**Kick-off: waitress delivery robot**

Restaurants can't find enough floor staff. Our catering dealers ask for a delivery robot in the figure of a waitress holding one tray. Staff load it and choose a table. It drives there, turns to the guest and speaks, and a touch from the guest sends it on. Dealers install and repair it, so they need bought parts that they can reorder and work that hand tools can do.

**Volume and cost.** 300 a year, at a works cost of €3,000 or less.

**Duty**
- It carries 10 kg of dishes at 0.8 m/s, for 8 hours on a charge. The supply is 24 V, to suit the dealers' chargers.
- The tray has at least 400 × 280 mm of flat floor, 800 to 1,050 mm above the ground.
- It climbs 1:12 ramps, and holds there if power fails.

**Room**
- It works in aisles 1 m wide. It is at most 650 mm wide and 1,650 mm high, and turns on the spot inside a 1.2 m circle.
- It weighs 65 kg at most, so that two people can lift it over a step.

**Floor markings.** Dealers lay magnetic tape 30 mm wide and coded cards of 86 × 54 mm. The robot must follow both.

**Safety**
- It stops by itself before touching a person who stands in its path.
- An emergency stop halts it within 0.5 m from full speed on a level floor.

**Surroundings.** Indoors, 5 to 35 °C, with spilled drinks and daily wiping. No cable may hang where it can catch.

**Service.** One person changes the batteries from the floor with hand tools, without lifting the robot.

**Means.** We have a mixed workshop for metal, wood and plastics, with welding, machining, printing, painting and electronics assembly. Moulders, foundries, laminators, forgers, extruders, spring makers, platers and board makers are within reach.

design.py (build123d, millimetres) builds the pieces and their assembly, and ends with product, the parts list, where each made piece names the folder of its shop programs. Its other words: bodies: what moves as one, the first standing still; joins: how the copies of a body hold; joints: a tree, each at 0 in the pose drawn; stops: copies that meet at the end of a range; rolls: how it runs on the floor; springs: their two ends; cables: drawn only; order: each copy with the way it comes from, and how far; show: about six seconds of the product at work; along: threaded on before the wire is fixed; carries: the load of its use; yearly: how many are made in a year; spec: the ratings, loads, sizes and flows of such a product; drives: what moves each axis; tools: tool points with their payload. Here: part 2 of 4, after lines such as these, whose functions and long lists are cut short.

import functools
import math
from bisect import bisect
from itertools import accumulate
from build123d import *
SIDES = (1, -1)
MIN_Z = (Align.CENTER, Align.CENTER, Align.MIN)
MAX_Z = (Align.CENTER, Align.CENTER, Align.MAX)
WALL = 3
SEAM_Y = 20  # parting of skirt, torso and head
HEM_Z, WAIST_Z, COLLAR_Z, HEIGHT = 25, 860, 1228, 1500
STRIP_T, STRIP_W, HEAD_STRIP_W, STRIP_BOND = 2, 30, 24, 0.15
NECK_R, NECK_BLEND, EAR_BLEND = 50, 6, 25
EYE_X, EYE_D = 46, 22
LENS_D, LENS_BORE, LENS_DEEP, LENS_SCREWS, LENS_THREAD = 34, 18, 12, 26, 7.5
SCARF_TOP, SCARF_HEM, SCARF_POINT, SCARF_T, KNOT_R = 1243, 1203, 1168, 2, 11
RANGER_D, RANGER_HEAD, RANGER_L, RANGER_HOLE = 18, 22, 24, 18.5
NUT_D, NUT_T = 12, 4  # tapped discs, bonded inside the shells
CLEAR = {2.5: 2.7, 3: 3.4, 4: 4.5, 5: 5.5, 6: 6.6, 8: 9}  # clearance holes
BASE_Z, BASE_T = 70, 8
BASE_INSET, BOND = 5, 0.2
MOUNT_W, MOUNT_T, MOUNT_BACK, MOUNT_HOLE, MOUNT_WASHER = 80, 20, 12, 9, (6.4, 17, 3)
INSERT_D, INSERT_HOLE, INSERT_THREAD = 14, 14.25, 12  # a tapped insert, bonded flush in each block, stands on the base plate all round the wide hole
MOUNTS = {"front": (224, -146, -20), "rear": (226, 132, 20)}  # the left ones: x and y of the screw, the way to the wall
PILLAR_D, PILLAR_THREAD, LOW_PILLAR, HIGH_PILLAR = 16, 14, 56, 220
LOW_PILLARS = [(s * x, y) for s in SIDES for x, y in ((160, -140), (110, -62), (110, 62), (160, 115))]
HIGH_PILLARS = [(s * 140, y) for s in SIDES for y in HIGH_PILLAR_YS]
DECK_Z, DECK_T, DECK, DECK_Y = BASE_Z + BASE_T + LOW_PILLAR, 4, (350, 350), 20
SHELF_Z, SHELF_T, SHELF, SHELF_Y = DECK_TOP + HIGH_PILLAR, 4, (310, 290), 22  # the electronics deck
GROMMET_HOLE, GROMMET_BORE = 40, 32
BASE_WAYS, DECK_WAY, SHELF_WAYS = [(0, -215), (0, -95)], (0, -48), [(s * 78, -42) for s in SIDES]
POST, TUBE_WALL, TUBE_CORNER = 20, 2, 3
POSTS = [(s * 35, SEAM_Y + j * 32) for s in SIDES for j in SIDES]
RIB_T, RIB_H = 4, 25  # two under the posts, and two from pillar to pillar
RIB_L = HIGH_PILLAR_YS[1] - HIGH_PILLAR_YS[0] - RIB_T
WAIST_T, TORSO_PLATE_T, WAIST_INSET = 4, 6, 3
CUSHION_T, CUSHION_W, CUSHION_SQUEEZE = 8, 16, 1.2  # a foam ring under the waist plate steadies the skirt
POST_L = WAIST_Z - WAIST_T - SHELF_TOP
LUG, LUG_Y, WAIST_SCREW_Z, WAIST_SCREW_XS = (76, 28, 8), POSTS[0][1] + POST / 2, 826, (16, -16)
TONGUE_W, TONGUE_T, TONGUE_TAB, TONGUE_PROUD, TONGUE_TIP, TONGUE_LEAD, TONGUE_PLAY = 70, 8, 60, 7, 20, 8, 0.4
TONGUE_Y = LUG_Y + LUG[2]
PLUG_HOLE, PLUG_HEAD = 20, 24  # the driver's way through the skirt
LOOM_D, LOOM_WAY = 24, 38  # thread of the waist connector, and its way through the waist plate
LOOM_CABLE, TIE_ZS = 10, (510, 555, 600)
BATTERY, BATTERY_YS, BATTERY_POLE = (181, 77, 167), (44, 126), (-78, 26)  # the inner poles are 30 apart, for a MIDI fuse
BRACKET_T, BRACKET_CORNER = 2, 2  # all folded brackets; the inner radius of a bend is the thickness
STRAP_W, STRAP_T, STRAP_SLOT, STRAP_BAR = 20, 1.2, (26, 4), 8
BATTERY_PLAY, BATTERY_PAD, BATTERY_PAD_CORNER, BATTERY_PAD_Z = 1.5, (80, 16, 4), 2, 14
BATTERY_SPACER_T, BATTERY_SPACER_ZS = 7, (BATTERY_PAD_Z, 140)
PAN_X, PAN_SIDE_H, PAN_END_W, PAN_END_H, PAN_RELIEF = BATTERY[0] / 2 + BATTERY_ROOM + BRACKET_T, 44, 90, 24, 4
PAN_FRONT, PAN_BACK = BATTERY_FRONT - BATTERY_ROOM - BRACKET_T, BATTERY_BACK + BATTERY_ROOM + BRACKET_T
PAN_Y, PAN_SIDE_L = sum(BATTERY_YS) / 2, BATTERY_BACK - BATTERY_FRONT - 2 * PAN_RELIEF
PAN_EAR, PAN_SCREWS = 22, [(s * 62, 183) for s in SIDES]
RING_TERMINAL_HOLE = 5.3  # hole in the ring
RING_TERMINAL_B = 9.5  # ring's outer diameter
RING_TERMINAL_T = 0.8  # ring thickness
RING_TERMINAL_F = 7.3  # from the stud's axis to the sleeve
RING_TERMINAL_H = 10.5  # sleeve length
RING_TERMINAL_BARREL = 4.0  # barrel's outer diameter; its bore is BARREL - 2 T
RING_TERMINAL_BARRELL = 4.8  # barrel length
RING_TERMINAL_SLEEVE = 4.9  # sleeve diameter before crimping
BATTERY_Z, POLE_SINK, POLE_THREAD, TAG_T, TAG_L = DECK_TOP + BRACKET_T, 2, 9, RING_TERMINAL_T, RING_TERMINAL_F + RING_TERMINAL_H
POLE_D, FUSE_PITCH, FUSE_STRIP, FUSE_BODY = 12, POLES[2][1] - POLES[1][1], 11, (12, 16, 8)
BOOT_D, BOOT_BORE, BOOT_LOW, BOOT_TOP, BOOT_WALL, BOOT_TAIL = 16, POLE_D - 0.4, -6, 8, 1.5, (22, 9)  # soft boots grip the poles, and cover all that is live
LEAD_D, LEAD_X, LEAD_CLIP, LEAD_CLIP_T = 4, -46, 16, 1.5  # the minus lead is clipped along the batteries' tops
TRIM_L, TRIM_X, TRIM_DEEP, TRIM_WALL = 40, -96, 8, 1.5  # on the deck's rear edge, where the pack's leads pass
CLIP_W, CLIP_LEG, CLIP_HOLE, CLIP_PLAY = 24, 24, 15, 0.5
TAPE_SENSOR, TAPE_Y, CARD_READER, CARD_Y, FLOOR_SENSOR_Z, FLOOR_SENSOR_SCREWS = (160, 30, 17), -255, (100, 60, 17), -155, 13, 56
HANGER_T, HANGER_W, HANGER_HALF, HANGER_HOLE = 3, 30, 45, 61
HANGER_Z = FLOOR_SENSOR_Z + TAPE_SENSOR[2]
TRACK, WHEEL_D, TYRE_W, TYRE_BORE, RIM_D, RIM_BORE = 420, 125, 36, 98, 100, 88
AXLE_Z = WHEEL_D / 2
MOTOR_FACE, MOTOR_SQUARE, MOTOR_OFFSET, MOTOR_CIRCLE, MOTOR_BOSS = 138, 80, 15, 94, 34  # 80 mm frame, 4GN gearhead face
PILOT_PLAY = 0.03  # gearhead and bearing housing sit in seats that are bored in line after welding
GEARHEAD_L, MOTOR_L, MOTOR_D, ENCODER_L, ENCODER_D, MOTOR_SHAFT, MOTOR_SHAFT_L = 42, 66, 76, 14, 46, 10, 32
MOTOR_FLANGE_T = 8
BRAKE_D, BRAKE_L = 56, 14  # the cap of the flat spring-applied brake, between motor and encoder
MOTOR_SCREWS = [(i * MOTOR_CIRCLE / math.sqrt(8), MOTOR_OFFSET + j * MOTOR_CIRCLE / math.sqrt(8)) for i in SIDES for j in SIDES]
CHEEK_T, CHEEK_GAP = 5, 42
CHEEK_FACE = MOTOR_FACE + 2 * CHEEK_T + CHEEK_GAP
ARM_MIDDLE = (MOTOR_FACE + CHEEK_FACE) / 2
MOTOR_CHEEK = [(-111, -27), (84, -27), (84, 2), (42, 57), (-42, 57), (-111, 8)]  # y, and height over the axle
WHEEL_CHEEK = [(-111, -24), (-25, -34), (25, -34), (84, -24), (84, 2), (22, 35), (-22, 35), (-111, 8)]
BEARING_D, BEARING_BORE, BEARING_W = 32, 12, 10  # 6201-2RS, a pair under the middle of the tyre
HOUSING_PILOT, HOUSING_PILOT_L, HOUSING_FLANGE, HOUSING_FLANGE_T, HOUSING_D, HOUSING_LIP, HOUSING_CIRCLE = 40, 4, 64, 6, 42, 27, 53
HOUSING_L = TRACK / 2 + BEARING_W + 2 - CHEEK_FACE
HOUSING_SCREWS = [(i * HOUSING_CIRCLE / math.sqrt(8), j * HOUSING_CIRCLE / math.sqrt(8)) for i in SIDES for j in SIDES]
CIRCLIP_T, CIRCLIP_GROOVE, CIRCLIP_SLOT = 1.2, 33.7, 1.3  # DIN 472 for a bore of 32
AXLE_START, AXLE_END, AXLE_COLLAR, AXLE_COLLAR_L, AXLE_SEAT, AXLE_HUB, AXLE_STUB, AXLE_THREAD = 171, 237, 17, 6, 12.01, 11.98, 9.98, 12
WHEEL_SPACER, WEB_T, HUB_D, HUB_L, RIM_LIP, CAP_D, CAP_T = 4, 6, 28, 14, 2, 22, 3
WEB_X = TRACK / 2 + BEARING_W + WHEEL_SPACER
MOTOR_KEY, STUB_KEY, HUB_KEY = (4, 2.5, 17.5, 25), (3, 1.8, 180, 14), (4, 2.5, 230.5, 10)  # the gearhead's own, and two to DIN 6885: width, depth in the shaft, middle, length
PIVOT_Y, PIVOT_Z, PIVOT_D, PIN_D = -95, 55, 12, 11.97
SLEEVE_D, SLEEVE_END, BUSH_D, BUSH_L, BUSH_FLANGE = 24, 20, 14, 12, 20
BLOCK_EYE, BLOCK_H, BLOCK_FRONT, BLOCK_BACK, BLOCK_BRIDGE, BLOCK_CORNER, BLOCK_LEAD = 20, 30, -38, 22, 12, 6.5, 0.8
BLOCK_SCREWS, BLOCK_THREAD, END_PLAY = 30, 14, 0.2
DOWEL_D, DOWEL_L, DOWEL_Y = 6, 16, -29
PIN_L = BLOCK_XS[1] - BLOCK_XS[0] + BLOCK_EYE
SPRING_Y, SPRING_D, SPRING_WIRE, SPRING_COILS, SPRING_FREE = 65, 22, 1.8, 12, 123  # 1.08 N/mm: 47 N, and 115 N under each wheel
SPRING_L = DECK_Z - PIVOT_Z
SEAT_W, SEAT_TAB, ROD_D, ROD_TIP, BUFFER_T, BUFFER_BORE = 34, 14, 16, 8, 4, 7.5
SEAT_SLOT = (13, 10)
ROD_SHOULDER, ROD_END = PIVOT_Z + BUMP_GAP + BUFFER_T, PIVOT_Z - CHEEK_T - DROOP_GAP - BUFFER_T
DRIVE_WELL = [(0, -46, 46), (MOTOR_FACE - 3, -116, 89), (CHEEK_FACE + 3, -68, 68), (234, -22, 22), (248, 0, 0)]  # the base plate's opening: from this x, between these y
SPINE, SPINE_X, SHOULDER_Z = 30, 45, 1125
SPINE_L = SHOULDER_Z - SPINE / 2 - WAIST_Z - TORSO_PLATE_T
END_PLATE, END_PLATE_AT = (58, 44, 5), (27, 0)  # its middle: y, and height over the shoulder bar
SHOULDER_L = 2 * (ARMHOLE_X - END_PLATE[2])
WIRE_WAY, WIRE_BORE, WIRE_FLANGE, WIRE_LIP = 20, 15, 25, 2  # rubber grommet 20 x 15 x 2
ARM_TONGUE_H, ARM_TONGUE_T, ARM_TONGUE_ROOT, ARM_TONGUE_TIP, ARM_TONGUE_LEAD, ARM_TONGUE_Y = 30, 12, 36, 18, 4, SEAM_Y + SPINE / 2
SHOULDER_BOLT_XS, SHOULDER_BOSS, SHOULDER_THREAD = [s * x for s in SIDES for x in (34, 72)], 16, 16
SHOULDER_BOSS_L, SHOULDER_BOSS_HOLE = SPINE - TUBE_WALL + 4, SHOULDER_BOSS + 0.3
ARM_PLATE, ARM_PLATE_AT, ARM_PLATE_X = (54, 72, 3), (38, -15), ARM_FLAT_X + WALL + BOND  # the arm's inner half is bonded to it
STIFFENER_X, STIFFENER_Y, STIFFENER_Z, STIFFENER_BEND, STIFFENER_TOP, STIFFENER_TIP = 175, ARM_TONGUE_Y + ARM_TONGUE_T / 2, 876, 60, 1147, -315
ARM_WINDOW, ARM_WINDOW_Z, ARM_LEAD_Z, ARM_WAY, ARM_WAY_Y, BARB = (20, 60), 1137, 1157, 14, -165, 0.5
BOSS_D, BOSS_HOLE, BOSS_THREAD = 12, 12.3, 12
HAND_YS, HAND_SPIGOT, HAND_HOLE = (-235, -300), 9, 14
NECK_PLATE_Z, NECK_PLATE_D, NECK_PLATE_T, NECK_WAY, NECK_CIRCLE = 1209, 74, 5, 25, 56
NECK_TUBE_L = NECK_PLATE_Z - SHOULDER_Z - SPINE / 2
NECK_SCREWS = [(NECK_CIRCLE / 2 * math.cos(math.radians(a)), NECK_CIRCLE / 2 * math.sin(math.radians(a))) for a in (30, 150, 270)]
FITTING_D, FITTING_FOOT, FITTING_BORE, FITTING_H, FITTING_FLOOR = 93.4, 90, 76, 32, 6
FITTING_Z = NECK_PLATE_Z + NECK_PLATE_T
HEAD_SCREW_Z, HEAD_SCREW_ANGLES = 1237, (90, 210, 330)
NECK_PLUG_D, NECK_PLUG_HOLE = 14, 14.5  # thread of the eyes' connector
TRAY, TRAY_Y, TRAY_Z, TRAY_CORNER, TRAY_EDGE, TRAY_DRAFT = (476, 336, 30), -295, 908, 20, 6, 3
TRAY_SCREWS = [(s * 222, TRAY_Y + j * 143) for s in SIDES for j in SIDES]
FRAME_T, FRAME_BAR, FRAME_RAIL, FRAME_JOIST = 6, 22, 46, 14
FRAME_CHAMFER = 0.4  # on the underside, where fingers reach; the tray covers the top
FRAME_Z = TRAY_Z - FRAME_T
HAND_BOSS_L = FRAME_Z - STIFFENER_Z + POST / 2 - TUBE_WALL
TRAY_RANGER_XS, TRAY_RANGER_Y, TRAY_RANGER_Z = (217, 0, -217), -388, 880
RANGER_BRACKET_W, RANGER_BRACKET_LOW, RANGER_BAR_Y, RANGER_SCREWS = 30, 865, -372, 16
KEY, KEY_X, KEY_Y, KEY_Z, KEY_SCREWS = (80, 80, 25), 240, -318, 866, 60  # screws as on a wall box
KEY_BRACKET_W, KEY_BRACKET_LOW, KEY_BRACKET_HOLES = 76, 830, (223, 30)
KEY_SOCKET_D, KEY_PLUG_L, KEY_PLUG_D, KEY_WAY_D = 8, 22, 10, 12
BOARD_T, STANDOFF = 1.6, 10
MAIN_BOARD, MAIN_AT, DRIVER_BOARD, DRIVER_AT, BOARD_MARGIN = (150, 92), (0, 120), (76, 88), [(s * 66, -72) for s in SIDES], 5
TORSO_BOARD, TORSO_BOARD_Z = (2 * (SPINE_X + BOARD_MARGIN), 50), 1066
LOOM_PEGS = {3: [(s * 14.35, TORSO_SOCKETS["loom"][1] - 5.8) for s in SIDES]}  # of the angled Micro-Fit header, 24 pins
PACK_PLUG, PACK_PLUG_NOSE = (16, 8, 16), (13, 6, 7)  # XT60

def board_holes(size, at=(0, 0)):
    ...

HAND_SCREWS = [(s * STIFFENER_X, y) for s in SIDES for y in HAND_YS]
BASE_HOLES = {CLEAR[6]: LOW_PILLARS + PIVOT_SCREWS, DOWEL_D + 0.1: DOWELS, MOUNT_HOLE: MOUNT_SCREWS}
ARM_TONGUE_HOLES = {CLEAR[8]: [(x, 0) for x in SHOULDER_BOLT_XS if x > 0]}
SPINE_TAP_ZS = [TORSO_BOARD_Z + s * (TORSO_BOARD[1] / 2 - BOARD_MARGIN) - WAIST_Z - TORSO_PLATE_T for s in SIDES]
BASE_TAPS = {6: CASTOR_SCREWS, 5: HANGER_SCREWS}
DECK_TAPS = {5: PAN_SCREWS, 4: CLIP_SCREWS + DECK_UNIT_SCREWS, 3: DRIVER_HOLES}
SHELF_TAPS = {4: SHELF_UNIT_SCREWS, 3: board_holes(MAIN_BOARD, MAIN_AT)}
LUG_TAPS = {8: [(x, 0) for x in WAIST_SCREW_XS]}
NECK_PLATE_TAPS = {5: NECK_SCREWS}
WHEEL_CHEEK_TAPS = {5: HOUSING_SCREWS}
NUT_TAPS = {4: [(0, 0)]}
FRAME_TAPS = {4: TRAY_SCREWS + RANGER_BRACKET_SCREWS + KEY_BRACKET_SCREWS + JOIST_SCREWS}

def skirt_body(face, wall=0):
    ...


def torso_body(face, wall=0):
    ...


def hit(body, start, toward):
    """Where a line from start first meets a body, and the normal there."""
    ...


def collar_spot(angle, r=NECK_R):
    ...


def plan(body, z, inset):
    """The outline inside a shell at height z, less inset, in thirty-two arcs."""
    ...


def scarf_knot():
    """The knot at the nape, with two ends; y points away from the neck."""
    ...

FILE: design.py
def make_scarf():
    """A kerchief in folds round the neck, with its point on the chest."""
    sections = []
    for angle in range(96, 445, 6):
        out = Vector(1, 0, 0).rotate(Axis.Z, angle)
        hem = SCARF_HEM - (SCARF_HEM - SCARF_POINT) * max(0, 1 - math.hypot(angle - 270, 4) / 62) ** 1.2
        foot = Vector(0, SEAM_Y, hem)
        lying = max((hit(torso_body(1 if out.Y > 0 else -1), foot + out * 200, -out)[0] - foot).length, NECK_R + 1)
        line = []
        for t in (k / 8 for k in range(9)):
            fold = 2.2 * math.sin(math.pi * t) * (1 + math.sin(5 * math.pi * t + math.radians(2 * angle)))
            line.append(Vector(0, SEAM_Y, SCARF_TOP + (hem - SCARF_TOP) * t) + out * (NECK_R + 2.7 + (lying - NECK_R - 2.7) * t**2 + fold))
        inner, outer = (Edge.make_spline([p + out * lift for p in line], parameters=list(range(9))) for lift in (0, SCARF_T))
        sections.append(Wire([inner, Edge.make_line(inner @ 1, outer @ 1), outer, Edge.make_line(outer @ 0, inner @ 0)]))
    return Solid.make_loft(sections) + Pos(0, SEAM_Y + NECK_R + KNOT_R + 0.5, (SCARF_TOP + SCARF_HEM) / 2) * scarf_knot()


# ================================================================ flat, folded and sawn pieces
def holes(table):
    """Cuts round holes in the open sketch; table: diameter, places."""
    for d, places in table.items():
        with Locations(*places):
            Circle(d / 2, mode=Mode.SUBTRACT)


def make_base_plate():
    with BuildPart() as plate:
        with BuildSketch():
            add(plan(skirt_body, BASE_Z, BASE_INSET))
            with BuildSketch(mode=Mode.PRIVATE) as well:  # motors, swing arms and wheels hang in it
                for (x0, front, back), (x1, _, _) in zip(DRIVE_WELL, DRIVE_WELL[1:]):
                    with Locations(*[(s * (x0 + x1) / 2, (front + back) / 2) for s in SIDES]):
                        Rectangle(x1 - x0, back - front)
                fillet(well.vertices(), 4)
            add(well.sketch, mode=Mode.SUBTRACT)
            holes(BASE_HOLES | {GROMMET_HOLE: BASE_WAYS})
            holes(BASE_TAPS)
        extrude(amount=BASE_T)
    return plate.part


def skirt_mount(x, y, toward):
    """A left block, about its screw; turned over, it is the right one."""
    with BuildPart() as block:
        with BuildSketch():
            with Locations(Rot(0, 0, toward) * Pos(-MOUNT_BACK, 0)):
                RectangleRounded(MOUNT_W, MOUNT_W, 6, align=(Align.MIN, Align.CENTER))
            add(Pos(-x, -y) * plan(skirt_body, BASE_Z + BASE_T + MOUNT_T, STRIP_BOND), mode=Mode.INTERSECT)
            holes({INSERT_HOLE: [(0, 0)]})
        extrude(amount=MOUNT_T)
    return block.part


def make_front_skirt_mount():
    return skirt_mount(*MOUNTS["front"])


def make_rear_skirt_mount():
    return skirt_mount(*MOUNTS["rear"])


def make_battery_deck():
    with BuildPart() as deck:
        with BuildSketch():
            with Locations((0, DECK_Y)):
                RectangleRounded(*DECK, 14)
            holes({CLEAR[6]: LOW_PILLARS + HIGH_PILLARS + [(s * ARM_MIDDLE, SPRING_Y) for s in SIDES], GROMMET_HOLE: [DECK_WAY]})
            holes(DECK_TAPS)
        extrude(amount=DECK_T)
    return deck.part


def make_electronics_deck():
    with BuildPart() as deck:
        with BuildSketch():
            with Locations((0, SHELF_Y)):
                RectangleRounded(*SHELF, 14)
            holes({CLEAR[6]: HIGH_PILLARS, GROMMET_HOLE: SHELF_WAYS, 8: POSTS})  # the posts are vented and located by their holes
            holes(SHELF_TAPS)
        extrude(amount=SHELF_T)
    return deck.part


def make_deck_rib():
    with BuildPart() as rib:
        Box(RIB_L, RIB_T, RIB_H, align=MAX_Z)
    return rib.part


def make_waist_plate():
    with BuildPart() as plate:
        with BuildSketch():
            add(plan(skirt_body, WAIST_Z, WAIST_INSET))
            holes({LOOM_WAY: [(0, SEAM_Y)], 8: POSTS})
            with Locations((0, TONGUE_Y + TONGUE_T / 2)):  # its ends locate the tongue, and the lug sets it fore and aft
                Rectangle(TONGUE_W + TONGUE_PLAY, TONGUE_T + 2, mode=Mode.SUBTRACT)
        extrude(amount=WAIST_T)
    return plate.part


def make_waist_cushion():
    with BuildPart() as ring:
        with BuildSketch():
            add(plan(skirt_body, WAIST_Z - WAIST_T, -CUSHION_SQUEEZE))
            add(plan(skirt_body, WAIST_Z - WAIST_T, CUSHION_W - CUSHION_SQUEEZE), mode=Mode.SUBTRACT)
        extrude(amount=CUSHION_T)
    return ring.part


def make_waist_lug():
    with BuildPart() as lug:
        with BuildSketch():
            RectangleRounded(*LUG[:2], 2)
            holes(LUG_TAPS)
        extrude(amount=LUG[2])
    return lug.part


def make_waist_tongue():
    """Its y is upward from the screws; its tab stands through the torso plate, and is welded from above."""
    shoulder = WAIST_Z - WAIST_SCREW_Z
    with BuildPart() as tongue:
        with BuildSketch() as outline:
            with Locations((0, shoulder)):
                Rectangle(TONGUE_W, shoulder + TONGUE_TIP, align=(Align.CENTER, Align.MAX))
                Rectangle(TONGUE_TAB, TORSO_PLATE_T + TONGUE_PROUD, align=(Align.CENTER, Align.MIN))
            chamfer(outline.vertices().group_by(Axis.Y)[0], TONGUE_LEAD)
            holes({CLEAR[8]: LUG_TAPS[8]})
        extrude(amount=TONGUE_T)
    return tongue.part


def make_torso_plate():
    with BuildPart() as plate:
        with BuildSketch():
            add(plan(torso_body, WAIST_Z + TORSO_PLATE_T, BOND))
            holes({LOOM_D + 0.3: [(0, SEAM_Y)], 8: [(s * SPINE_X, SEAM_Y) for s in SIDES]})
            with Locations((0, TONGUE_Y + TONGUE_T / 2)):
                Rectangle(TONGUE_TAB + 0.2, TONGUE_T + 0.2, mode=Mode.SUBTRACT)
        extrude(amount=TORSO_PLATE_T)
    return plate.part


def make_shoulder_plate():
    """Its x is the robot's y. The ends of its slot locate the arm's tongue, and the bar sets it fore and aft; the bar is welded on its other three sides."""
    with BuildPart() as plate:
        with BuildSketch():
            with Locations(END_PLATE_AT):
                RectangleRounded(*END_PLATE[:2], 6)
            with Locations((STIFFENER_Y, 0)):
                Rectangle(ARM_TONGUE_T + 1, ARM_TONGUE_H + TONGUE_PLAY, mode=Mode.SUBTRACT)
        extrude(amount=END_PLATE[2])
    return plate.part


def make_arm_plate():
    """Its x is the robot's y; it slides over the tongue as far as the root, and is welded on that side."""
    with BuildPart() as plate:
        with BuildSketch():
            with Locations(ARM_PLATE_AT):
                RectangleRounded(*ARM_PLATE[:2], 6)
            with Locations((STIFFENER_Y, 0)):
                Rectangle(ARM_TONGUE_T + TONGUE_PLAY, ARM_TONGUE_H + TONGUE_PLAY, mode=Mode.SUBTRACT)
        extrude(amount=ARM_PLATE[2])
    return plate.part


def make_arm_tongue():
    """Its x is the distance from the robot's middle. Its faces, and the bar's back under it, are masked from the powder coat."""
    with BuildPart() as tongue:
        with BuildSketch() as outline:
            for start, high in ((ARM_TONGUE_TIP, ARM_TONGUE_H), (ARM_PLATE_X + ARM_PLATE[2], ARM_TONGUE_ROOT)):
                with Locations((start, 0)):
                    Rectangle(STIFFENER_X - POST / 2 - start, high, align=(Align.MIN, Align.CENTER))
            chamfer(outline.vertices().group_by(Axis.X)[0], ARM_TONGUE_LEAD)
            holes(ARM_TONGUE_HOLES)
        extrude(amount=ARM_TONGUE_T)
    return tongue.part


def make_neck_plate():
    with BuildPart() as plate:
        with BuildSketch():
            Circle(NECK_PLATE_D / 2)
            holes({NECK_WAY: [(0, 0)]})
            holes(NECK_PLATE_TAPS)
        extrude(amount=NECK_PLATE_T)
    return plate.part


def make_bonded_nut():
    with BuildPart() as nut:
        with BuildSketch():
            Circle(NUT_D / 2)
            holes(NUT_TAPS)
        extrude(amount=NUT_T)
    return nut.part


def make_tray_frame():
    """Two rails on the hands, with joists under the tray's floor, and cross bars and outriggers for tray, rangers and keys."""
    (x, back), (_, front) = TRAY_SCREWS[:2]
    reach = x + 12
    with BuildPart() as frame:
        with BuildSketch() as outline:
            with Locations(*[(s * STIFFENER_X, TRAY_Y) for s in SIDES]):
                Rectangle(FRAME_RAIL, back - front + FRAME_BAR)
            with Locations((0, back), (0, RANGER_BAR_Y)):
                Rectangle(2 * reach, FRAME_BAR)
            with Locations(*[(0, y) for y in HAND_YS]):
                Rectangle(2 * STIFFENER_X, FRAME_JOIST)
            for y, wide in ((front, FRAME_BAR), (KEY_Y, KEY_BRACKET_HOLES[1] + 16)):
                with Locations(*[(s * (reach + STIFFENER_X) / 2, y) for s in SIDES]):
                    Rectangle(reach - STIFFENER_X, wide)
            fillet(outline.vertices(), 5)
            holes({HAND_SPIGOT + 0.2: HAND_SCREWS})
            holes(FRAME_TAPS)
        extrude(amount=FRAME_T)
        outline_and_windows = [wire for wire in frame.faces().sort_by(Axis.Z)[0].wires() if len(wire.edges()) > 1]
        chamfer([edge for wire in outline_and_windows for edge in wire.edges()], FRAME_CHAMFER)
    return frame.part


def cheek(corners, table):
    """A side of the swing arm: x is the robot's y, and the origin lies on the axle."""
    with BuildPart() as plate:
        with BuildSketch() as outline:
            Polygon(*corners, align=None)
            fillet(outline.vertices(), 10)
            holes({SLEEVE_END + 0.2: [(PIVOT_Y, PIVOT_Z - AXLE_Z)]})
            holes(table)
            with Locations((SPRING_Y, PIVOT_Z - AXLE_Z - CHEEK_T / 2)):
                Rectangle(SEAT_TAB + 0.2, CHEEK_T + 0.2, mode=Mode.SUBTRACT)
        extrude(amount=CHEEK_T)
    return plate.part


def make_motor_cheek():
    return cheek(MOTOR_CHEEK, {MOTOR_BOSS: [(0, 0)], CLEAR[5]: MOTOR_SCREWS})


def make_wheel_cheek():
    # The two holes of 10 let the driver through to the motor's lower screws.
    return cheek(WHEEL_CHEEK, {HOUSING_PILOT: [(0, 0)], 10: [p for p in MOTOR_SCREWS if p[1] < 0], **WHEEL_CHEEK_TAPS})


def make_spring_seat():
    with BuildPart() as seat:
        with BuildSketch():
            Rectangle(CHEEK_GAP, SEAT_W)
            Rectangle(CHEEK_GAP + 2 * CHEEK_T - 1, SEAT_TAB)
            SlotOverall(*SEAT_SLOT, rotation=90, mode=Mode.SUBTRACT)
        extrude(amount=CHEEK_T)
    return seat.part


def make_axle_cap():
    with BuildPart() as cap:
        Cylinder(CAP_D / 2, CAP_T, align=MIN_Z)
        Hole(CLEAR[5] / 2)
    return cap.part


def make_buffer():
    with BuildPart() as buffer:
        Cylinder(ROD_D / 2, BUFFER_T, align=MIN_Z)
        Hole(BUFFER_BORE / 2)
    return buffer.part


# Folded pieces: corners of the sheet's middle line in x and z, thickness, width along y
MID = BRACKET_T / 2
CLIP = ([(CLIP_LEG, MID), (MID, MID), (MID, CLIP_LEG)], BRACKET_T, CLIP_W)
HANGER = ([(s * x, z) for s in (-1, 1) for x, z in [(HANGER_HOLE + 9, BASE_Z - HANGER_Z - HANGER_T / 2), (HANGER_HALF, BASE_Z - HANGER_Z - HANGER_T / 2), (HANGER_HALF, HANGER_T / 2)][::-s]], HANGER_T, HANGER_W)
RANGER_BRACKET = ([(RANGER_BAR_Y - TRAY_RANGER_Y + 8, -MID), (MID, -MID), (MID, RANGER_BRACKET_LOW - FRAME_Z)], BRACKET_T, RANGER_BRACKET_W)
KEY_BRACKET = ([(KEY_X - KEY_BRACKET_HOLES[0] + 8, -MID), (MID, -MID), (MID, KEY_BRACKET_LOW - FRAME_Z)], BRACKET_T, KEY_BRACKET_W)
# Their holes: x, y, z on the middle line, diameter, the axis that they lie along
CLIP_HOLES = [(CLIP_HOLE, 0, MID, CLEAR[4], "z")]
HANGER_HOLES = [(s * x, 0, z, CLEAR[d], "z") for s in SIDES for x, z, d in ((HANGER_HOLE, BASE_Z - HANGER_Z - HANGER_T / 2, 5), (FLOOR_SENSOR_SCREWS / 2, HANGER_T / 2, 4))]
RANGER_BRACKET_HOLES = [*((RANGER_BAR_Y - TRAY_RANGER_Y, s * RANGER_SCREWS / 2, -MID, CLEAR[4], "z") for s in SIDES), (MID, 0, TRAY_RANGER_Z - FRAME_Z, RANGER_HOLE, "x")]
KEY_BRACKET_ALL_HOLES = [
    *((KEY_X - KEY_BRACKET_HOLES[0], s * KEY_BRACKET_HOLES[1] / 2, -MID, CLEAR[4], "z") for s in SIDES),
    *((MID, s * KEY_SCREWS / 2, KEY_Z - FRAME_Z, CLEAR[4], "x") for s in SIDES),
    (MID, 0, KEY_Z - FRAME_Z, KEY_WAY_D, "x"),
]


def folded(corners, t, width, drilled):
    with BuildPart() as strip:
        with BuildLine(Plane.XZ) as middle:
            FilletPolyline(*corners, radius=1.5 * t)
        start = Vector(corners[0][0], 0, corners[0][1])
        with BuildSketch(Plane(start, (0, 1, 0), Vector(corners[1][0], 0, corners[1][1]) - start)):
            Rectangle(width, t)
        sweep(path=middle.wire())
        ends = [e for e in strip.edges() if abs(e.length - t) < 0.01 and any(math.dist(c, (e.center().X, e.center().Z)) < 0.01 for c in (corners[0], corners[-1]))]
        fillet(ends, BRACKET_CORNER)
        for x, y, z, d, axis in drilled:
            with Locations((x, y, z)):
                Cylinder(d / 2, 2 * t, rotation=(0, 90 * (axis == "x"), 0), mode=Mode.SUBTRACT)
    return strip.part


def make_battery_clip():
    return folded(*CLIP, CLIP_HOLES)


def channel(half, high):
    """The middle line of a U with these outer sizes."""
    return [(MID - half, high), (MID - half, MID), (half - MID, MID), (half - MID, high)]


def pan_ears():
    """Two tongues of the pan's floor, which reach back to the screws."""
    with BuildSketch() as ears:
        for x, y in PAN_SCREWS:
            with Locations((x, (y - PAN_Y) / 2)):
                SlotCenterToCenter(y - PAN_Y, PAN_EAR, rotation=90)
        holes({CLEAR[6]: [(x, y - PAN_Y) for x, y in PAN_SCREWS]})
    return ears.sketch


def make_battery_pan():
    with BuildPart() as pan:
        add(folded(channel(PAN_X, PAN_SIDE_H), BRACKET_T, PAN_SIDE_L, []))
        add(folded(channel(PAN_BACK - PAN_Y, PAN_END_H), BRACKET_T, PAN_END_W, []), rotation=(0, 0, 90))
        extrude(pan_ears(), BRACKET_T)
        with BuildSketch(Plane.YZ):
            with Locations(*[(y - PAN_Y, PAN_SIDE_H - STRAP_BAR - STRAP_SLOT[1] / 2) for y in BATTERY_YS]):
                SlotOverall(*STRAP_SLOT)
        extrude(amount=PAN_X, both=True, mode=Mode.SUBTRACT)
    return pan.part


def foam_pad(thick):
    with BuildPart() as foam:
        with BuildSketch():
            RectangleRounded(*BATTERY_PAD[:2], BATTERY_PAD_CORNER)
        extrude(amount=thick)
    return foam.part


def make_battery_pad():
    return foam_pad(BATTERY_PAD[2])


def make_battery_spacer():
    return foam_pad(BATTERY_SPACER_T)


def make_sensor_hanger():
    return folded(*HANGER, HANGER_HOLES)


def make_ranger_bracket():
    return folded(*RANGER_BRACKET, RANGER_BRACKET_HOLES)


def make_key_bracket():
    return folded(*KEY_BRACKET, KEY_BRACKET_ALL_HOLES)


def tube_section(size):
    with BuildSketch() as section:
        RectangleRounded(size, size, TUBE_CORNER)
        RectangleRounded(size - 2 * TUBE_WALL, size - 2 * TUBE_WALL, TUBE_CORNER - TUBE_WALL, mode=Mode.SUBTRACT)
    return section.sketch


def tube(size, length):
    with BuildPart() as piece:
        extrude(tube_section(size), length)
    return piece.part


def make_post():
    return tube(POST, POST_L)


def make_spine_tube():
    """Its back is tapped for the torso board."""
    with BuildPart() as spine:
        add(tube(SPINE, SPINE_L))
        with Locations(*[Plane((0, 0, z), z_dir=(0, 1, 0)) for z in SPINE_TAP_ZS]):
            Cylinder(1.5, SPINE, align=MIN_Z, mode=Mode.SUBTRACT)
    return spine.part


def make_neck_tube():
    return tube(SPINE, NECK_TUBE_L)


def make_shoulder_bar():
    """It lies along x; the lead to the eyes passes through its middle, and the bosses enter from the front."""
    with BuildPart() as bar:
        extrude(Plane.YZ * tube_section(SPINE), SHOULDER_L / 2, both=True)
        Cylinder(WIRE_WAY / 2, 2 * SPINE, mode=Mode.SUBTRACT)
        with Locations(*[Plane((x, 0, 0), z_dir=(0, -1, 0)) for x in SHOULDER_BOLT_XS]):
            Cylinder(SHOULDER_BOSS_HOLE / 2, SPINE, align=MIN_Z, mode=Mode.SUBTRACT)
            Cylinder(CLEAR[8] / 2, SPINE, align=MAX_Z, mode=Mode.SUBTRACT)
    return bar.part


def make_left_arm_stiffener():
    """Square tube from the shoulder, round the elbow, into the hand; x = 0 is its middle."""
    with BuildPart() as stiffener:
        with BuildLine(Plane.YZ) as middle:
            FilletPolyline((STIFFENER_Y, STIFFENER_TOP), (STIFFENER_Y, STIFFENER_Z), (STIFFENER_TIP, STIFFENER_Z), radius=STIFFENER_BEND)
        sweep(Pos(0, STIFFENER_Y, STIFFENER_TOP) * tube_section(POST), middle.wire())
        with Locations(*[(0, y, STIFFENER_Z) for y in HAND_YS]):
            Cylinder(BOSS_HOLE / 2, POST, align=MIN_Z, mode=Mode.SUBTRACT)
            Cylinder(CLEAR[6] / 2, POST, align=MAX_Z, mode=Mode.SUBTRACT)
        with Locations(Plane((0, ARM_WAY_Y, STIFFENER_Z), z_dir=(-1, 0, 0))):
            Cylinder(ARM_WAY / 2, POST, align=MIN_Z, mode=Mode.SUBTRACT)
    return stiffener.part


def make_right_arm_stiffener():
    return mirror(make_left_arm_stiffener(), Plane.YZ)


def make_pivot_block():
    """A fork round the swing arm's nose; it hangs under the base plate from z = 0, with the pin along x."""
    pin, eyes = PIVOT_Z - BASE_Z, PIN_L - BLOCK_EYE
    with BuildPart() as block:
        with BuildSketch():
            with Locations((0, BLOCK_FRONT)):
                Rectangle(PIN_L, BLOCK_BACK - BLOCK_FRONT, align=(Align.CENTER, Align.MIN))
            with Locations((0, BLOCK_FRONT + BLOCK_BRIDGE)):
                RectangleRounded(eyes - BLOCK_EYE, PIN_L, BLOCK_CORNER, align=(Align.CENTER, Align.MIN), mode=Mode.SUBTRACT)
        extrude(amount=-BLOCK_H)
        chamfer([e for e in block.edges().group_by(Axis.Z)[0] if abs(e.center().X) < eyes / 2 - 1 and e.center().Y > BLOCK_FRONT + 1], BLOCK_LEAD)
        with Locations((0, 0, pin)):
            Cylinder(PIVOT_D / 2, PIN_L, rotation=(0, 90, 0), mode=Mode.SUBTRACT)
        chamfer([e for e in block.edges().filter_by(GeomType.CIRCLE) if abs(e.arc_center.X) > eyes / 2], 0.5)
        with GridLocations(eyes, 0, 2, 1):
            with Locations((0, 0, pin)):
                Cylinder(2.5, BLOCK_H, align=MAX_Z, mode=Mode.SUBTRACT)  # set screws
            with Locations((0, DOWEL_Y, 0)):
                Cylinder(DOWEL_D / 2, BLOCK_H, align=MAX_Z, mode=Mode.SUBTRACT)
        with GridLocations(eyes, BLOCK_SCREWS, 2, 2):
            add(Rot(180, 0, 0) * blind_thread(6, BLOCK_THREAD), mode=Mode.SUBTRACT)
    return block.part


# ================================================================ turned pieces, along z
PITCH = {2.5: 0.45, 3: 0.5, 4: 0.7, 5: 0.8, 6: 1, 8: 1.25}
RUN_OUT = 4  # pitches that a blind hole is drilled past its thread


def turned(*corners):
    """A body of revolution from corners (diameter, z)."""
    with BuildPart() as part:
        with BuildSketch(Plane.XZ):
            with BuildLine():
                Polyline(*[(d / 2, z) for d, z in corners], close=True)
            make_face()
        revolve(axis=Axis.Z)
    return part.part


def blind_thread(d, depth):
    """The room of a tapped hole that goes up from z = 0."""
    core, deep = d - PITCH[d], depth + RUN_OUT * PITCH[d]
    return turned((0, 0), (d, 0), (d, depth), (core, depth), (core, deep), (0, deep + 0.3 * core))


def spacer(d, bore, length, edge=0.3):
    return turned((bore, 0), (d - 2 * edge, 0), (d, edge), (d, length - edge), (d - 2 * edge, length), (bore, length))


def pillar(length):
    with BuildPart() as part:
        add(spacer(PILLAR_D, 0, length, 0.5))
        with Locations(Pos(), Pos(0, 0, length) * Rot(180, 0, 0)):
            add(blind_thread(6, PILLAR_THREAD), mode=Mode.SUBTRACT)
    return part.part


def make_low_pillar():
    return pillar(LOW_PILLAR)


def make_high_pillar():
    return pillar(HIGH_PILLAR)


def make_mount_insert():
    """Its thread is blind, which keeps the threadlocker off the ABS."""
    with BuildPart() as insert:
        add(spacer(INSERT_D, 0, MOUNT_T))
        add(blind_thread(6, INSERT_THREAD), mode=Mode.SUBTRACT)
    return insert.part


def make_pivot_pin():
    return spacer(PIN_D, 0, PIN_L, 1)


def make_wheel_spacer():
    return spacer(AXLE_COLLAR, BEARING_BORE + 0.1, WHEEL_SPACER)


def make_hand_boss():
    """It reaches through the hand into the stiffener; its spigot is plug-welded in the tray frame."""
    top = HAND_BOSS_L + FRAME_T - 2
    with BuildPart() as boss:
        add(turned((0, 0), (BOSS_D - 1, 0), (BOSS_D, 0.5), (BOSS_D, HAND_BOSS_L), (HAND_SPIGOT, HAND_BOSS_L), (HAND_SPIGOT, top - 0.5), (HAND_SPIGOT - 1, top), (0, top)))
        add(blind_thread(6, BOSS_THREAD), mode=Mode.SUBTRACT)
    return boss.part


def make_shoulder_boss():
    """It stands against the rear wall of the shoulder bar, and is welded where it comes out of the front one."""
    with BuildPart() as boss:
        add(spacer(SHOULDER_BOSS, 0, SHOULDER_BOSS_L, 0.5))
        add(blind_thread(8, SHOULDER_THREAD), mode=Mode.SUBTRACT)
    return boss.part


def make_pivot_sleeve():
    length = CHEEK_FACE - MOTOR_FACE
    half = [(BUSH_D + 1, 0), (SLEEVE_END - 1, 0), (SLEEVE_END, 0.5), (SLEEVE_END, CHEEK_T), (SLEEVE_D, CHEEK_T)]
    return turned((BUSH_D, 0.5), *half, *[(d, length - z) for d, z in half[::-1]], (BUSH_D, length - 0.5))

def make_spring_rod():
    shoulder, top = ROD_SHOULDER - ROD_END, DECK_Z - ROD_END
    with BuildPart() as rod:
        add(turned((0, 0), (ROD_TIP - 0.6, 0), (ROD_TIP, 0.3), (ROD_TIP, shoulder), (ROD_D - 1, shoulder), (ROD_D, shoulder + 0.5), (ROD_D, top - 0.5), (ROD_D - 1, top), (0, top)))
        add(blind_thread(5, AXLE_THREAD), mode=Mode.SUBTRACT)
        with Locations(Pos(0, 0, top) * Rot(180, 0, 0)):
            add(blind_thread(6, PILLAR_THREAD), mode=Mode.SUBTRACT)
    return rod.part


def make_spring():
    with BuildPart() as spring:
        Cylinder(SPRING_D / 2, SPRING_L, align=MIN_Z)
        Hole(SPRING_D / 2 - SPRING_WIRE)
    return spring.part


def make_bearing_housing():
    """z = 0 is the face that lies on the wheel cheek."""
    floor, ring, pilot = HOUSING_L - 2, HOUSING_L - 2 - 2 * BEARING_W, HOUSING_PILOT - PILOT_PLAY
    with BuildPart() as housing:
        add(turned(
            (BEARING_D + 1, -HOUSING_PILOT_L), (pilot - 1, -HOUSING_PILOT_L), (pilot, 0.5 - HOUSING_PILOT_L), (pilot, 0), (HOUSING_FLANGE - 1, 0), (HOUSING_FLANGE, 0.5),
            (HOUSING_FLANGE, HOUSING_FLANGE_T - 0.5), (HOUSING_FLANGE - 1, HOUSING_FLANGE_T), (HOUSING_D, HOUSING_FLANGE_T), (HOUSING_D, HOUSING_L - 1), (HOUSING_D - 2, HOUSING_L),
            (HOUSING_LIP, HOUSING_L), (HOUSING_LIP, floor), (BEARING_D, floor), (BEARING_D, ring), (CIRCLIP_GROOVE, ring), (CIRCLIP_GROOVE, ring - CIRCLIP_SLOT), (BEARING_D, ring - CIRCLIP_SLOT), (BEARING_D, 0.5 - HOUSING_PILOT_L),
        ))
        with Locations(*HOUSING_SCREWS):
            Hole(CLEAR[5] / 2)
    return housing.part


def key_seat(key, shaft, z):
    """The floor of a keyway in a shaft along z."""
    return Plane((0, shaft / 2 - key[1], z), (0, 0, 1), (0, 1, 0))


def make_axle():
    """z is the distance from the robot's middle; the keyways look toward +y."""
    seat, hub = TRACK / 2 - BEARING_W, TRACK / 2 + BEARING_W
    collar = seat - AXLE_COLLAR_L
    with BuildPart() as axle:
        add(turned(
            (0, AXLE_START), (AXLE_STUB - 1, AXLE_START), (AXLE_STUB, AXLE_START + 0.5), (AXLE_STUB, collar), (AXLE_COLLAR - 1, collar), (AXLE_COLLAR, collar + 0.5), (AXLE_COLLAR, seat),
            (AXLE_SEAT, seat), (AXLE_SEAT, hub), (AXLE_HUB, hub + 1), (AXLE_HUB, AXLE_END - 0.5), (AXLE_HUB - 1, AXLE_END), (0, AXLE_END),
        ))
        for key, d in ((STUB_KEY, MOTOR_SHAFT), (HUB_KEY, BEARING_BORE)):
            with BuildSketch(key_seat(key, d, key[2])):
                SlotOverall(key[3], key[0])
            extrude(amount=key[0], mode=Mode.SUBTRACT)
        with Locations(Pos(0, 0, AXLE_END) * Rot(180, 0, 0)):
            add(blind_thread(5, AXLE_THREAD), mode=Mode.SUBTRACT)
    return axle.part


def keyway(key, bore, start, length):
    """Cuts a hub's keyway toward +y in the open part."""
    with Locations((0, 0, start)):
        Box(key[0], bore / 2 - key[1] + key[0] + 0.3, length, align=(Align.CENTER, Align.MIN, Align.MIN), mode=Mode.SUBTRACT)


def make_wheel_centre():
    """A dish over the bearing housing, knurled under the tyre; z = 0 is the inner face of its web."""
    rim, lip = TRACK / 2 - TYRE_W / 2 - WEB_X, TRACK / 2 + TYRE_W / 2 - WEB_X
    with BuildPart() as wheel:
        add(turned(
            (BEARING_BORE, 0), (RIM_BORE, 0), (RIM_BORE, rim + 0.5), (RIM_BORE + 1, rim), (RIM_D - 2, rim), (RIM_D, rim + 1), (RIM_D, lip), (RIM_D + 2 * RIM_LIP, lip),
            (RIM_D + 2 * RIM_LIP, WEB_T - 0.5), (RIM_D + 2 * RIM_LIP - 1, WEB_T), (HUB_D, WEB_T), (HUB_D, HUB_L - 1), (HUB_D - 2, HUB_L), (BEARING_BORE, HUB_L),
        ))
        keyway(HUB_KEY, BEARING_BORE, 0, HUB_L)
    return wheel.part


def make_neck_fitting():
    """A cup in the torso's neck; the head's collar is screwed to its rim."""
    collar = COLLAR_Z - FITTING_Z
    with BuildPart() as fitting:
        add(turned(
            (NECK_PLUG_HOLE, 0), (FITTING_FOOT - 1, 0), (FITTING_FOOT, 0.5), (FITTING_FOOT, collar), (FITTING_D, collar + 2), (FITTING_D, FITTING_H - 1), (FITTING_D - 2, FITTING_H),
            (FITTING_BORE, FITTING_H), (FITTING_BORE, FITTING_FLOOR), (NECK_PLUG_HOLE, FITTING_FLOOR),
        ))
        with Locations(*NECK_SCREWS):
            Hole(CLEAR[5] / 2)
        for angle in HEAD_SCREW_ANGLES:
            with Locations(Pos(0, -SEAM_Y, -FITTING_Z) * collar_spot(angle, FITTING_BORE / 2).location):
                Cylinder(2, 20, mode=Mode.SUBTRACT)
    return fitting.part


LENS_BACK = -WALL - 1.3 - LENS_DEEP  # its flange stands clear of the visor's hollow side


def make_eye_lens():
    """An opal cup that shows through the visor and carries the eye board; z = 0 is its face."""
    flange = LENS_BACK + LENS_DEEP
    with BuildPart() as lens:
        add(turned((0, 0), (EYE_D - 0.7, 0), (EYE_D - 0.1, -0.3), (EYE_D - 0.1, flange), (LENS_D, flange), (LENS_D, LENS_BACK + 0.3), (LENS_D - 0.6, LENS_BACK), (LENS_BORE, LENS_BACK), (LENS_BORE, flange - 3), (0, flange - 3)))
        with Locations(*[(s * LENS_SCREWS / 2, 0, LENS_BACK) for s in SIDES]):
            add(blind_thread(2.5, LENS_THREAD), mode=Mode.SUBTRACT)
    return lens.part


# ================================================================ circuit boards, bare
def board(size, pegs=None):
    with BuildPart() as bare:
        with BuildSketch():
            RectangleRounded(*size, 3)
            holes({3.2: board_holes(size)} | (pegs or {}))
        extrude(amount=BOARD_T)
    return bare.part


def make_main_board():
    return board(MAIN_BOARD)


def make_driver_board():
    return board(DRIVER_BOARD)


def make_torso_board():
    return board(TORSO_BOARD, LOOM_PEGS)


def make_eye_board():
    with BuildPart() as bare:
        with BuildSketch():
            Circle(LENS_D / 2)
            holes({CLEAR[2.5]: [(s * LENS_SCREWS / 2, 0) for s in SIDES]})
        extrude(amount=BOARD_T)
    return bare.part


# ================================================================ bought parts
def socket(key, top, deep):
    """The room of a hexagon socket."""
    with BuildSketch(Plane.XY.offset(top)) as hexagon:
        RegularPolygon(key / 2, 6, major_radius=False)
    return extrude(hexagon.sketch, -deep, mode=Mode.PRIVATE)


@functools.cache
def make_cap_screw(d, length):
    head, key = {2.5: (4.5, 2), 3: (5.5, 2.5), 4: (7, 3), 5: (8.5, 4), 6: (10, 5), 8: (13, 6)}[d]  # ISO 4762
    with BuildPart() as screw:
        add(turned((0, -length), (0.8 * d, -length), (d, 0.1 * d - length), (d, 0), (head, 0), (head, 0.9 * d), (head - 0.2 * d, d), (0, d)))
        add(socket(key, d, 0.55 * d), mode=Mode.SUBTRACT)
    return screw.part


@functools.cache
def make_button_screw(d, length):
    head, key, high = 1.9 * d if d < 6 else 10.5, {3: 2, 4: 2.5, 5: 3, 6: 4}[d], 0.55 * d  # ISO 7380
    with BuildPart() as screw:
        with BuildSketch(Plane.XZ):
            with BuildLine():
                Polyline((0.4 * head / 2 + 0.4, high), (0, high), (0, -length), (0.4 * d, -length), (d / 2, 0.1 * d - length), (d / 2, 0), (head / 2, 0), (head / 2, 0.15 * high))
                RadiusArc((0.4 * head / 2 + 0.4, high), (head / 2, 0.15 * high), 0.6 * head)
            make_face()
        revolve(axis=Axis.Z)
        add(socket(key, high, 0.6 * high), mode=Mode.SUBTRACT)
    return screw.part


def make_set_screw(d, length):
    with BuildPart() as screw:  # ISO 4026
        add(turned((0, -length), (0.75 * d, -length), (d, 0.12 * d - length), (d, 0), (0, 0)))
        add(socket(d / 2, 0, d / 2), mode=Mode.SUBTRACT)
    return screw.part


def make_nut(d, flats, high):
    with BuildPart() as nut:
        with BuildSketch():
            RegularPolygon(flats / 2, 6, major_radius=False)
            Circle(d / 2, mode=Mode.SUBTRACT)
        extrude(amount=high)
    return nut.part


def make_lock_nut(d):
    flats, hexagon, high = {4: (7, 3.2, 5), 5: (8, 4.7, 6.2)}[d]  # ISO 10511
    with BuildPart() as nut:
        add(make_nut(d, flats, hexagon))
        add(turned((d, hexagon), (flats - 0.4, hexagon), (flats - 0.4, high - 0.5), (flats - 1.4, high), (d, high)))
    return nut.part


def make_dowel():
    return spacer(DOWEL_D, 0, DOWEL_L, 0.6)  # ISO 2338 m6


def make_hole_plug():
    """z = 0 is under its head; six fingers catch behind the wall."""
    shank, barb, bore, deep = PLUG_HOLE - 0.1, PLUG_HOLE + 0.8, PLUG_HOLE - 2.5, 8.7
    with BuildPart() as plug:
        add(turned((0, 1.5), (PLUG_HEAD - 3, 1.5), (PLUG_HEAD, 0.8), (PLUG_HEAD, 0), (shank, 0), (shank, -WALL - 0.6), (barb, -WALL - 0.8), (shank - 1, -deep), (bore, -deep), (bore, 0), (0, 0)))
        with PolarLocations(PLUG_HOLE / 2, 6):
            with Locations((0, 0, -0.8)):
                Box(PLUG_HOLE / 2, 2, deep, align=MAX_Z, mode=Mode.SUBTRACT)
    return plug.part


def make_ring(bore, outside, high):
    """A washer, or a ring of a bearing."""
    with BuildPart() as ring:
        Cylinder(outside / 2, high, align=MIN_Z)
        Hole(bore / 2)
    return ring.part


def make_circlip():
    with BuildPart() as clip:
        with BuildSketch():
            Circle(CIRCLIP_GROOVE / 2)
            with Locations((0, 0.8)):
                Circle(CIRCLIP_GROOVE / 2 - 2.4, mode=Mode.SUBTRACT)
            with Locations(*[(s * 6, 12.6) for s in SIDES]):
                Circle(2.6)
                Circle(1.2, mode=Mode.SUBTRACT)
            Rectangle(7, CIRCLIP_GROOVE, align=(Align.CENTER, Align.MIN), mode=Mode.SUBTRACT)
        extrude(amount=CIRCLIP_T)
    return clip.part


def make_key(key):
    with BuildPart() as part:  # DIN 6885 A
        with BuildSketch():
            SlotOverall(key[3], key[0])
        extrude(amount=key[0])
    return part.part


def make_bush():
    return turned((PIVOT_D + 0.04, 1), (BUSH_FLANGE, 1), (BUSH_FLANGE, 0), (BUSH_D, 0), (BUSH_D, 1 - BUSH_L), (PIVOT_D + 0.04, 1 - BUSH_L))


def make_grommet_strip(sheet):
    hole, bore = GROMMET_HOLE, GROMMET_BORE
    return turned((bore, -2), (hole + 2, -2), (hole + 4, 0), (hole, 0), (hole, sheet), (hole + 4, sheet), (hole + 2, sheet + 2), (bore, sheet + 2))


def make_shoulder_grommet():
    """z = 0 is the outer face of the wall that it sits in."""
    with BuildPart() as grommet:
        with Locations((0, 0, WIRE_LIP / 2), (0, 0, -TUBE_WALL - WIRE_LIP / 2)):
            Cylinder(WIRE_FLANGE / 2, WIRE_LIP)
        fillet(grommet.edges(), 0.4 * WIRE_LIP)
        Cylinder(WIRE_WAY / 2, TUBE_WALL, align=MAX_Z)
        Hole(WIRE_BORE / 2)
        fillet(grommet.edges().filter_by(GeomType.CIRCLE).filter_by(lambda e: abs(e.radius - WIRE_BORE / 2) < 0.01), 0.2 * WIRE_LIP)
    return grommet.part


def make_cable_bush():
    """It lines the lead's way into a stiffener, and its barbs catch behind the wall; z = 0 is under its flange."""
    bore, grip = ARM_WAY - 2.4, TUBE_WALL + 0.3
    with BuildPart() as bush:
        add(turned((bore, 1.2), (ARM_WAY + 5, 1.2), (ARM_WAY + 5, 0), (ARM_WAY - 0.1, 0), (ARM_WAY - 0.1, -grip), (ARM_WAY + 2 * BARB, -grip), (ARM_WAY - 1, -grip - 2.5), (bore, -grip - 2.5)))
        with PolarLocations(0, 2, 0, 180):
            with Locations((0, 0, -1)):
                Box(2 * ARM_WAY, 2, 2 * grip, align=MAX_Z, mode=Mode.SUBTRACT)
    return bush.part


def make_tube_bush():
    """It lines the top of a stiffener; z = 0 is under its flange."""
    inside, flange = POST - 2 * TUBE_WALL + 0.05, 1.5
    with BuildPart() as bush:
        for size, corner, high in ((POST, TUBE_CORNER, flange), (inside, TUBE_CORNER - TUBE_WALL, -POST / 2)):
            with BuildSketch():
                RectangleRounded(size, size, corner)
            extrude(amount=high)
        chamfer(bush.edges().group_by(Axis.Z)[0], 0.5)
        Hole(ARM_WAY / 2 - 1)
        fillet(bush.edges().filter_by(GeomType.CIRCLE).group_by(SortBy.RADIUS)[-1], 1)
    return bush.part


def make_battery_strap():
    """Drawn tight over one battery, with its ends looped through the pan's sides and its buckle on top; z = 0 is the pan's underside."""
    top = BRACKET_T + BATTERY[2]
    bars = [(s * (PAN_X - MID), PAN_SIDE_H - STRAP_BAR / 2) for s in SIDES]
    with BuildPart() as strap:
        with BuildSketch(Plane.XZ):
            for grow, mode in ((STRAP_T, Mode.ADD), (0, Mode.SUBTRACT)):
                side = [(PAN_X - BRACKET_T - STRAP_T + grow, PAN_SIDE_H), (BATTERY[0] / 2 + grow, top + grow)]
                Polygon(*side, *[(-x, z) for x, z in side[::-1]], align=None, mode=mode)
                with Locations(*bars):
                    Rectangle(BRACKET_T + 2 * grow, STRAP_BAR + 2 * grow, mode=mode)
        extrude(amount=STRAP_W / 2, both=True)
        with Locations((BATTERY[0] / 4, 0, top)):
            Box(34, STRAP_W + 8, 10, align=MIN_Z)
    return strap.part


def make_pack_fuse():
    """It is the link between the two batteries."""
    with BuildPart() as fuse:
        with BuildSketch():
            SlotCenterToCenter(FUSE_PITCH, FUSE_STRIP, rotation=90)
            holes({CLEAR[5]: [(0, s * FUSE_PITCH / 2) for s in SIDES]})
        extrude(amount=TAG_T)
        Box(*FUSE_BODY)
    return fuse.part


def make_fuse_boot():
    """Over the fuse and both its poles; z = 0 is their top."""
    high = BOOT_TOP - BOOT_LOW
    with BuildPart() as boot:
        with BuildSketch(Plane.XY.offset(BOOT_LOW)):
            SlotCenterToCenter(FUSE_PITCH, BOOT_D, rotation=90)
        extrude(amount=high)
        fillet(boot.edges().group_by(Axis.Z)[-1], BOOT_WALL)
        with Locations((0, 0, BOOT_LOW)):
            Box(FUSE_BODY[0] + 1, FUSE_BODY[1] + 5, high - BOOT_WALL, align=MIN_Z, mode=Mode.SUBTRACT)
            with GridLocations(0, FUSE_PITCH, 1, 2):
                Cylinder(BOOT_BORE / 2, high - BOOT_WALL, align=MIN_Z, mode=Mode.SUBTRACT)
    return boot.part


def make_pole_boot():
    """Over an outer pole, with a tail along x over its ring terminal; z = 0 is the pole's top."""
    high, tail = BOOT_TOP - BOOT_LOW, (Align.MIN, Align.CENTER, Align.MIN)
    with BuildPart() as boot:
        with Locations((0, 0, BOOT_LOW)):
            Cylinder(BOOT_D / 2, high, align=MIN_Z)
            Box(*BOOT_TAIL, high, align=tail)
            fillet(boot.edges().group_by(Axis.Z)[-1], BOOT_WALL)
            Cylinder(BOOT_BORE / 2, high - BOOT_WALL, align=MIN_Z, mode=Mode.SUBTRACT)
            Box(BOOT_TAIL[0], BOOT_TAIL[1] - 2 * BOOT_WALL, high - 2 * BOOT_WALL, align=tail, mode=Mode.SUBTRACT)
    return boot.part


def make_lead_clip():
    """The lead snaps in from above, and lies along y."""
    with BuildPart() as clip:
        Box(LEAD_CLIP, LEAD_CLIP, LEAD_CLIP_T, align=MIN_Z)
        with Locations((0, 0, LEAD_D)):
            Cylinder(LEAD_D / 2 + LEAD_CLIP_T, LEAD_CLIP / 2, rotation=(90, 0, 0))
            Cylinder(LEAD_D / 2, LEAD_CLIP, rotation=(90, 0, 0), mode=Mode.SUBTRACT)
            Box(LEAD_D - 1, LEAD_CLIP, LEAD_D, align=MIN_Z, mode=Mode.SUBTRACT)
    return clip.part


def make_edge_trim():
    """It lies along x; the origin is the middle of the deck's edge."""
    with BuildPart() as trim:
        with Locations((0, -TRIM_DEEP)):
            Box(TRIM_L, TRIM_DEEP + TRIM_WALL, SHELF_T + 2 * TRIM_WALL, align=(Align.CENTER, Align.MIN, Align.CENTER))
            fillet(trim.edges().filter_by(Axis.X).group_by(Axis.Y)[-1], TRIM_WALL)
            Box(TRIM_L, TRIM_DEEP, SHELF_T, align=(Align.CENTER, Align.MIN, Align.CENTER), mode=Mode.SUBTRACT)
    return trim.part


def make_ring_terminal_terminal():
    with BuildPart() as terminal:
        with BuildSketch():
            Circle(RING_TERMINAL_B / 2)
            with Locations((RING_TERMINAL_F / 2 - 0.1, 0)):
                Rectangle(RING_TERMINAL_F - 0.2, 0.85 * RING_TERMINAL_BARREL)  # the neck, which runs into the barrel
            Circle(RING_TERMINAL_HOLE / 2, mode=Mode.SUBTRACT)
        extrude(amount=RING_TERMINAL_T)
        with BuildSketch(Plane.YZ.offset(RING_TERMINAL_F - 0.8)):
            with Locations((0, RING_TERMINAL_BARREL / 2)):
                Circle(RING_TERMINAL_BARREL / 2)
                Circle(RING_TERMINAL_BARREL / 2 - RING_TERMINAL_T, mode=Mode.SUBTRACT)
        extrude(amount=RING_TERMINAL_BARRELL)
    return terminal.part


def make_ring_terminal_sleeve():
    with BuildPart() as sleeve:
        with BuildSketch(Plane.YZ.offset(RING_TERMINAL_F)):
            with Locations((0, RING_TERMINAL_BARREL / 2)):
                Circle(RING_TERMINAL_SLEEVE / 2)
                Circle(RING_TERMINAL_BARREL / 2 + 0.03, mode=Mode.SUBTRACT)
        extrude(amount=RING_TERMINAL_H)
        fillet(sleeve.edges().filter_by(GeomType.CIRCLE).group_by(Axis.X)[-1].sort_by(SortBy.RADIUS)[-1], 0.2)
    return sleeve.part


def pack_plug_nose():
    """It hangs from z = 0, and two cut corners key it."""
    with BuildPart() as nose:
        Box(*PACK_PLUG_NOSE, align=MAX_Z)
        chamfer(nose.edges().filter_by(Axis.Z).group_by(Axis.X)[0], 1.5)
    return nose.part


def make_pack_plug():
    with BuildPart() as plug:
        Box(*PACK_PLUG, align=MIN_Z)
        add(pack_plug_nose())
    return plug.part


def make_cable_tie():
    """Drawn tight round a post and the loom, which lies at its -x side."""
    with BuildPart() as tie:
        with BuildSketch():
            for grow, mode in ((1.2, Mode.ADD), (0, Mode.SUBTRACT)):
                RectangleRounded(POST + 2 * grow, POST + 2 * grow, TUBE_CORNER + grow, mode=mode)
            for grow, mode in ((1.2, Mode.ADD), (0, Mode.SUBTRACT)):
                with Locations((-POST / 2, 0)):
                    SlotOverall(2 * (LOOM_CABLE + 0.5 + grow), LOOM_CABLE + 0.5 + 2 * grow, mode=mode)
            RectangleRounded(POST, POST, TUBE_CORNER, mode=Mode.SUBTRACT)
        extrude(amount=2.4, both=True)
        with Locations((0, POST / 2, 0)):
            Box(7, 5, 7.5, align=(Align.CENTER, Align.MIN, Align.CENTER))
    return tie.part


def make_standoff():
    with BuildPart() as standoff:
        add(make_nut(3, 5.5, STANDOFF), rotation=(0, 0, 30))
        with Locations((0, 0, 4)):
            Cylinder(1.5, 10, align=MAX_Z)
    return standoff.part


def make_tyre():
    with BuildPart() as tyre:
        Cylinder(WHEEL_D / 2, TYRE_W)
        fillet(tyre.edges().filter_by(GeomType.CIRCLE), 5)
        Hole(TYRE_BORE / 2)
    return tyre.part


# The gearmotor's five pieces: z = 0 is the gearhead's face, and the origin lies on its shaft.
def make_gearhead():
    with BuildPart() as gearhead:
        with BuildSketch():
            with Locations((0, MOTOR_OFFSET)):
                RectangleRounded(MOTOR_SQUARE, MOTOR_SQUARE, 6)
        extrude(amount=-GEARHEAD_L)
        Cylinder((MOTOR_BOSS - PILOT_PLAY) / 2, 3, align=MIN_Z)
        chamfer(gearhead.edges().sort_by(Axis.Z)[-1], 0.5)
        with Locations((0, 0, 3)):
            Hole(MOTOR_SHAFT / 2 + 0.05, 23)
        with Locations(*MOTOR_SCREWS):
            Hole(CLEAR[5] / 2)
    return gearhead.part


def make_motor():
    with BuildPart() as motor:
        with BuildSketch(Plane.XY.offset(-GEARHEAD_L)):
            with Locations((0, MOTOR_OFFSET)):
                RectangleRounded(MOTOR_SQUARE, MOTOR_SQUARE, 6)
            holes({CLEAR[5]: MOTOR_SCREWS})
        extrude(amount=-MOTOR_FLANGE_T)
        with Locations((0, MOTOR_OFFSET, -GEARHEAD_L)):
            Cylinder(MOTOR_D / 2, MOTOR_L, align=MAX_Z)
        fillet(motor.edges().sort_by(Axis.Z)[0], 4)
        with Locations((0, MOTOR_OFFSET, 14 - GEARHEAD_L - MOTOR_L)):  # brush caps
            Cylinder(7, MOTOR_D + 6, rotation=(0, 90, 0))
    return motor.part


def make_motor_brake():
    with BuildPart() as brake:
        with Locations((0, MOTOR_OFFSET, -GEARHEAD_L - MOTOR_L)):
            Cylinder(BRAKE_D / 2, BRAKE_L, align=MAX_Z)
        chamfer(brake.edges().sort_by(Axis.Z)[0], 1)
    return brake.part


def make_encoder():
    with BuildPart() as encoder:
        with Locations((0, MOTOR_OFFSET, -GEARHEAD_L - MOTOR_L - BRAKE_L)):
            Cylinder(ENCODER_D / 2, ENCODER_L, align=MAX_Z)
        fillet(encoder.edges().sort_by(Axis.Z)[0], 2)
    return encoder.part


def make_motor_shaft():
    with BuildPart() as shaft:
        with Locations((0, 0, MOTOR_SHAFT_L)):
            Cylinder(MOTOR_SHAFT / 2, MOTOR_SHAFT_L + 19.9, align=MAX_Z)
        chamfer(shaft.edges().sort_by(Axis.Z)[-1], 0.5)
        with Locations(key_seat(MOTOR_KEY, MOTOR_SHAFT, MOTOR_KEY[2])):
            add(make_key(MOTOR_KEY))
    return shaft.part
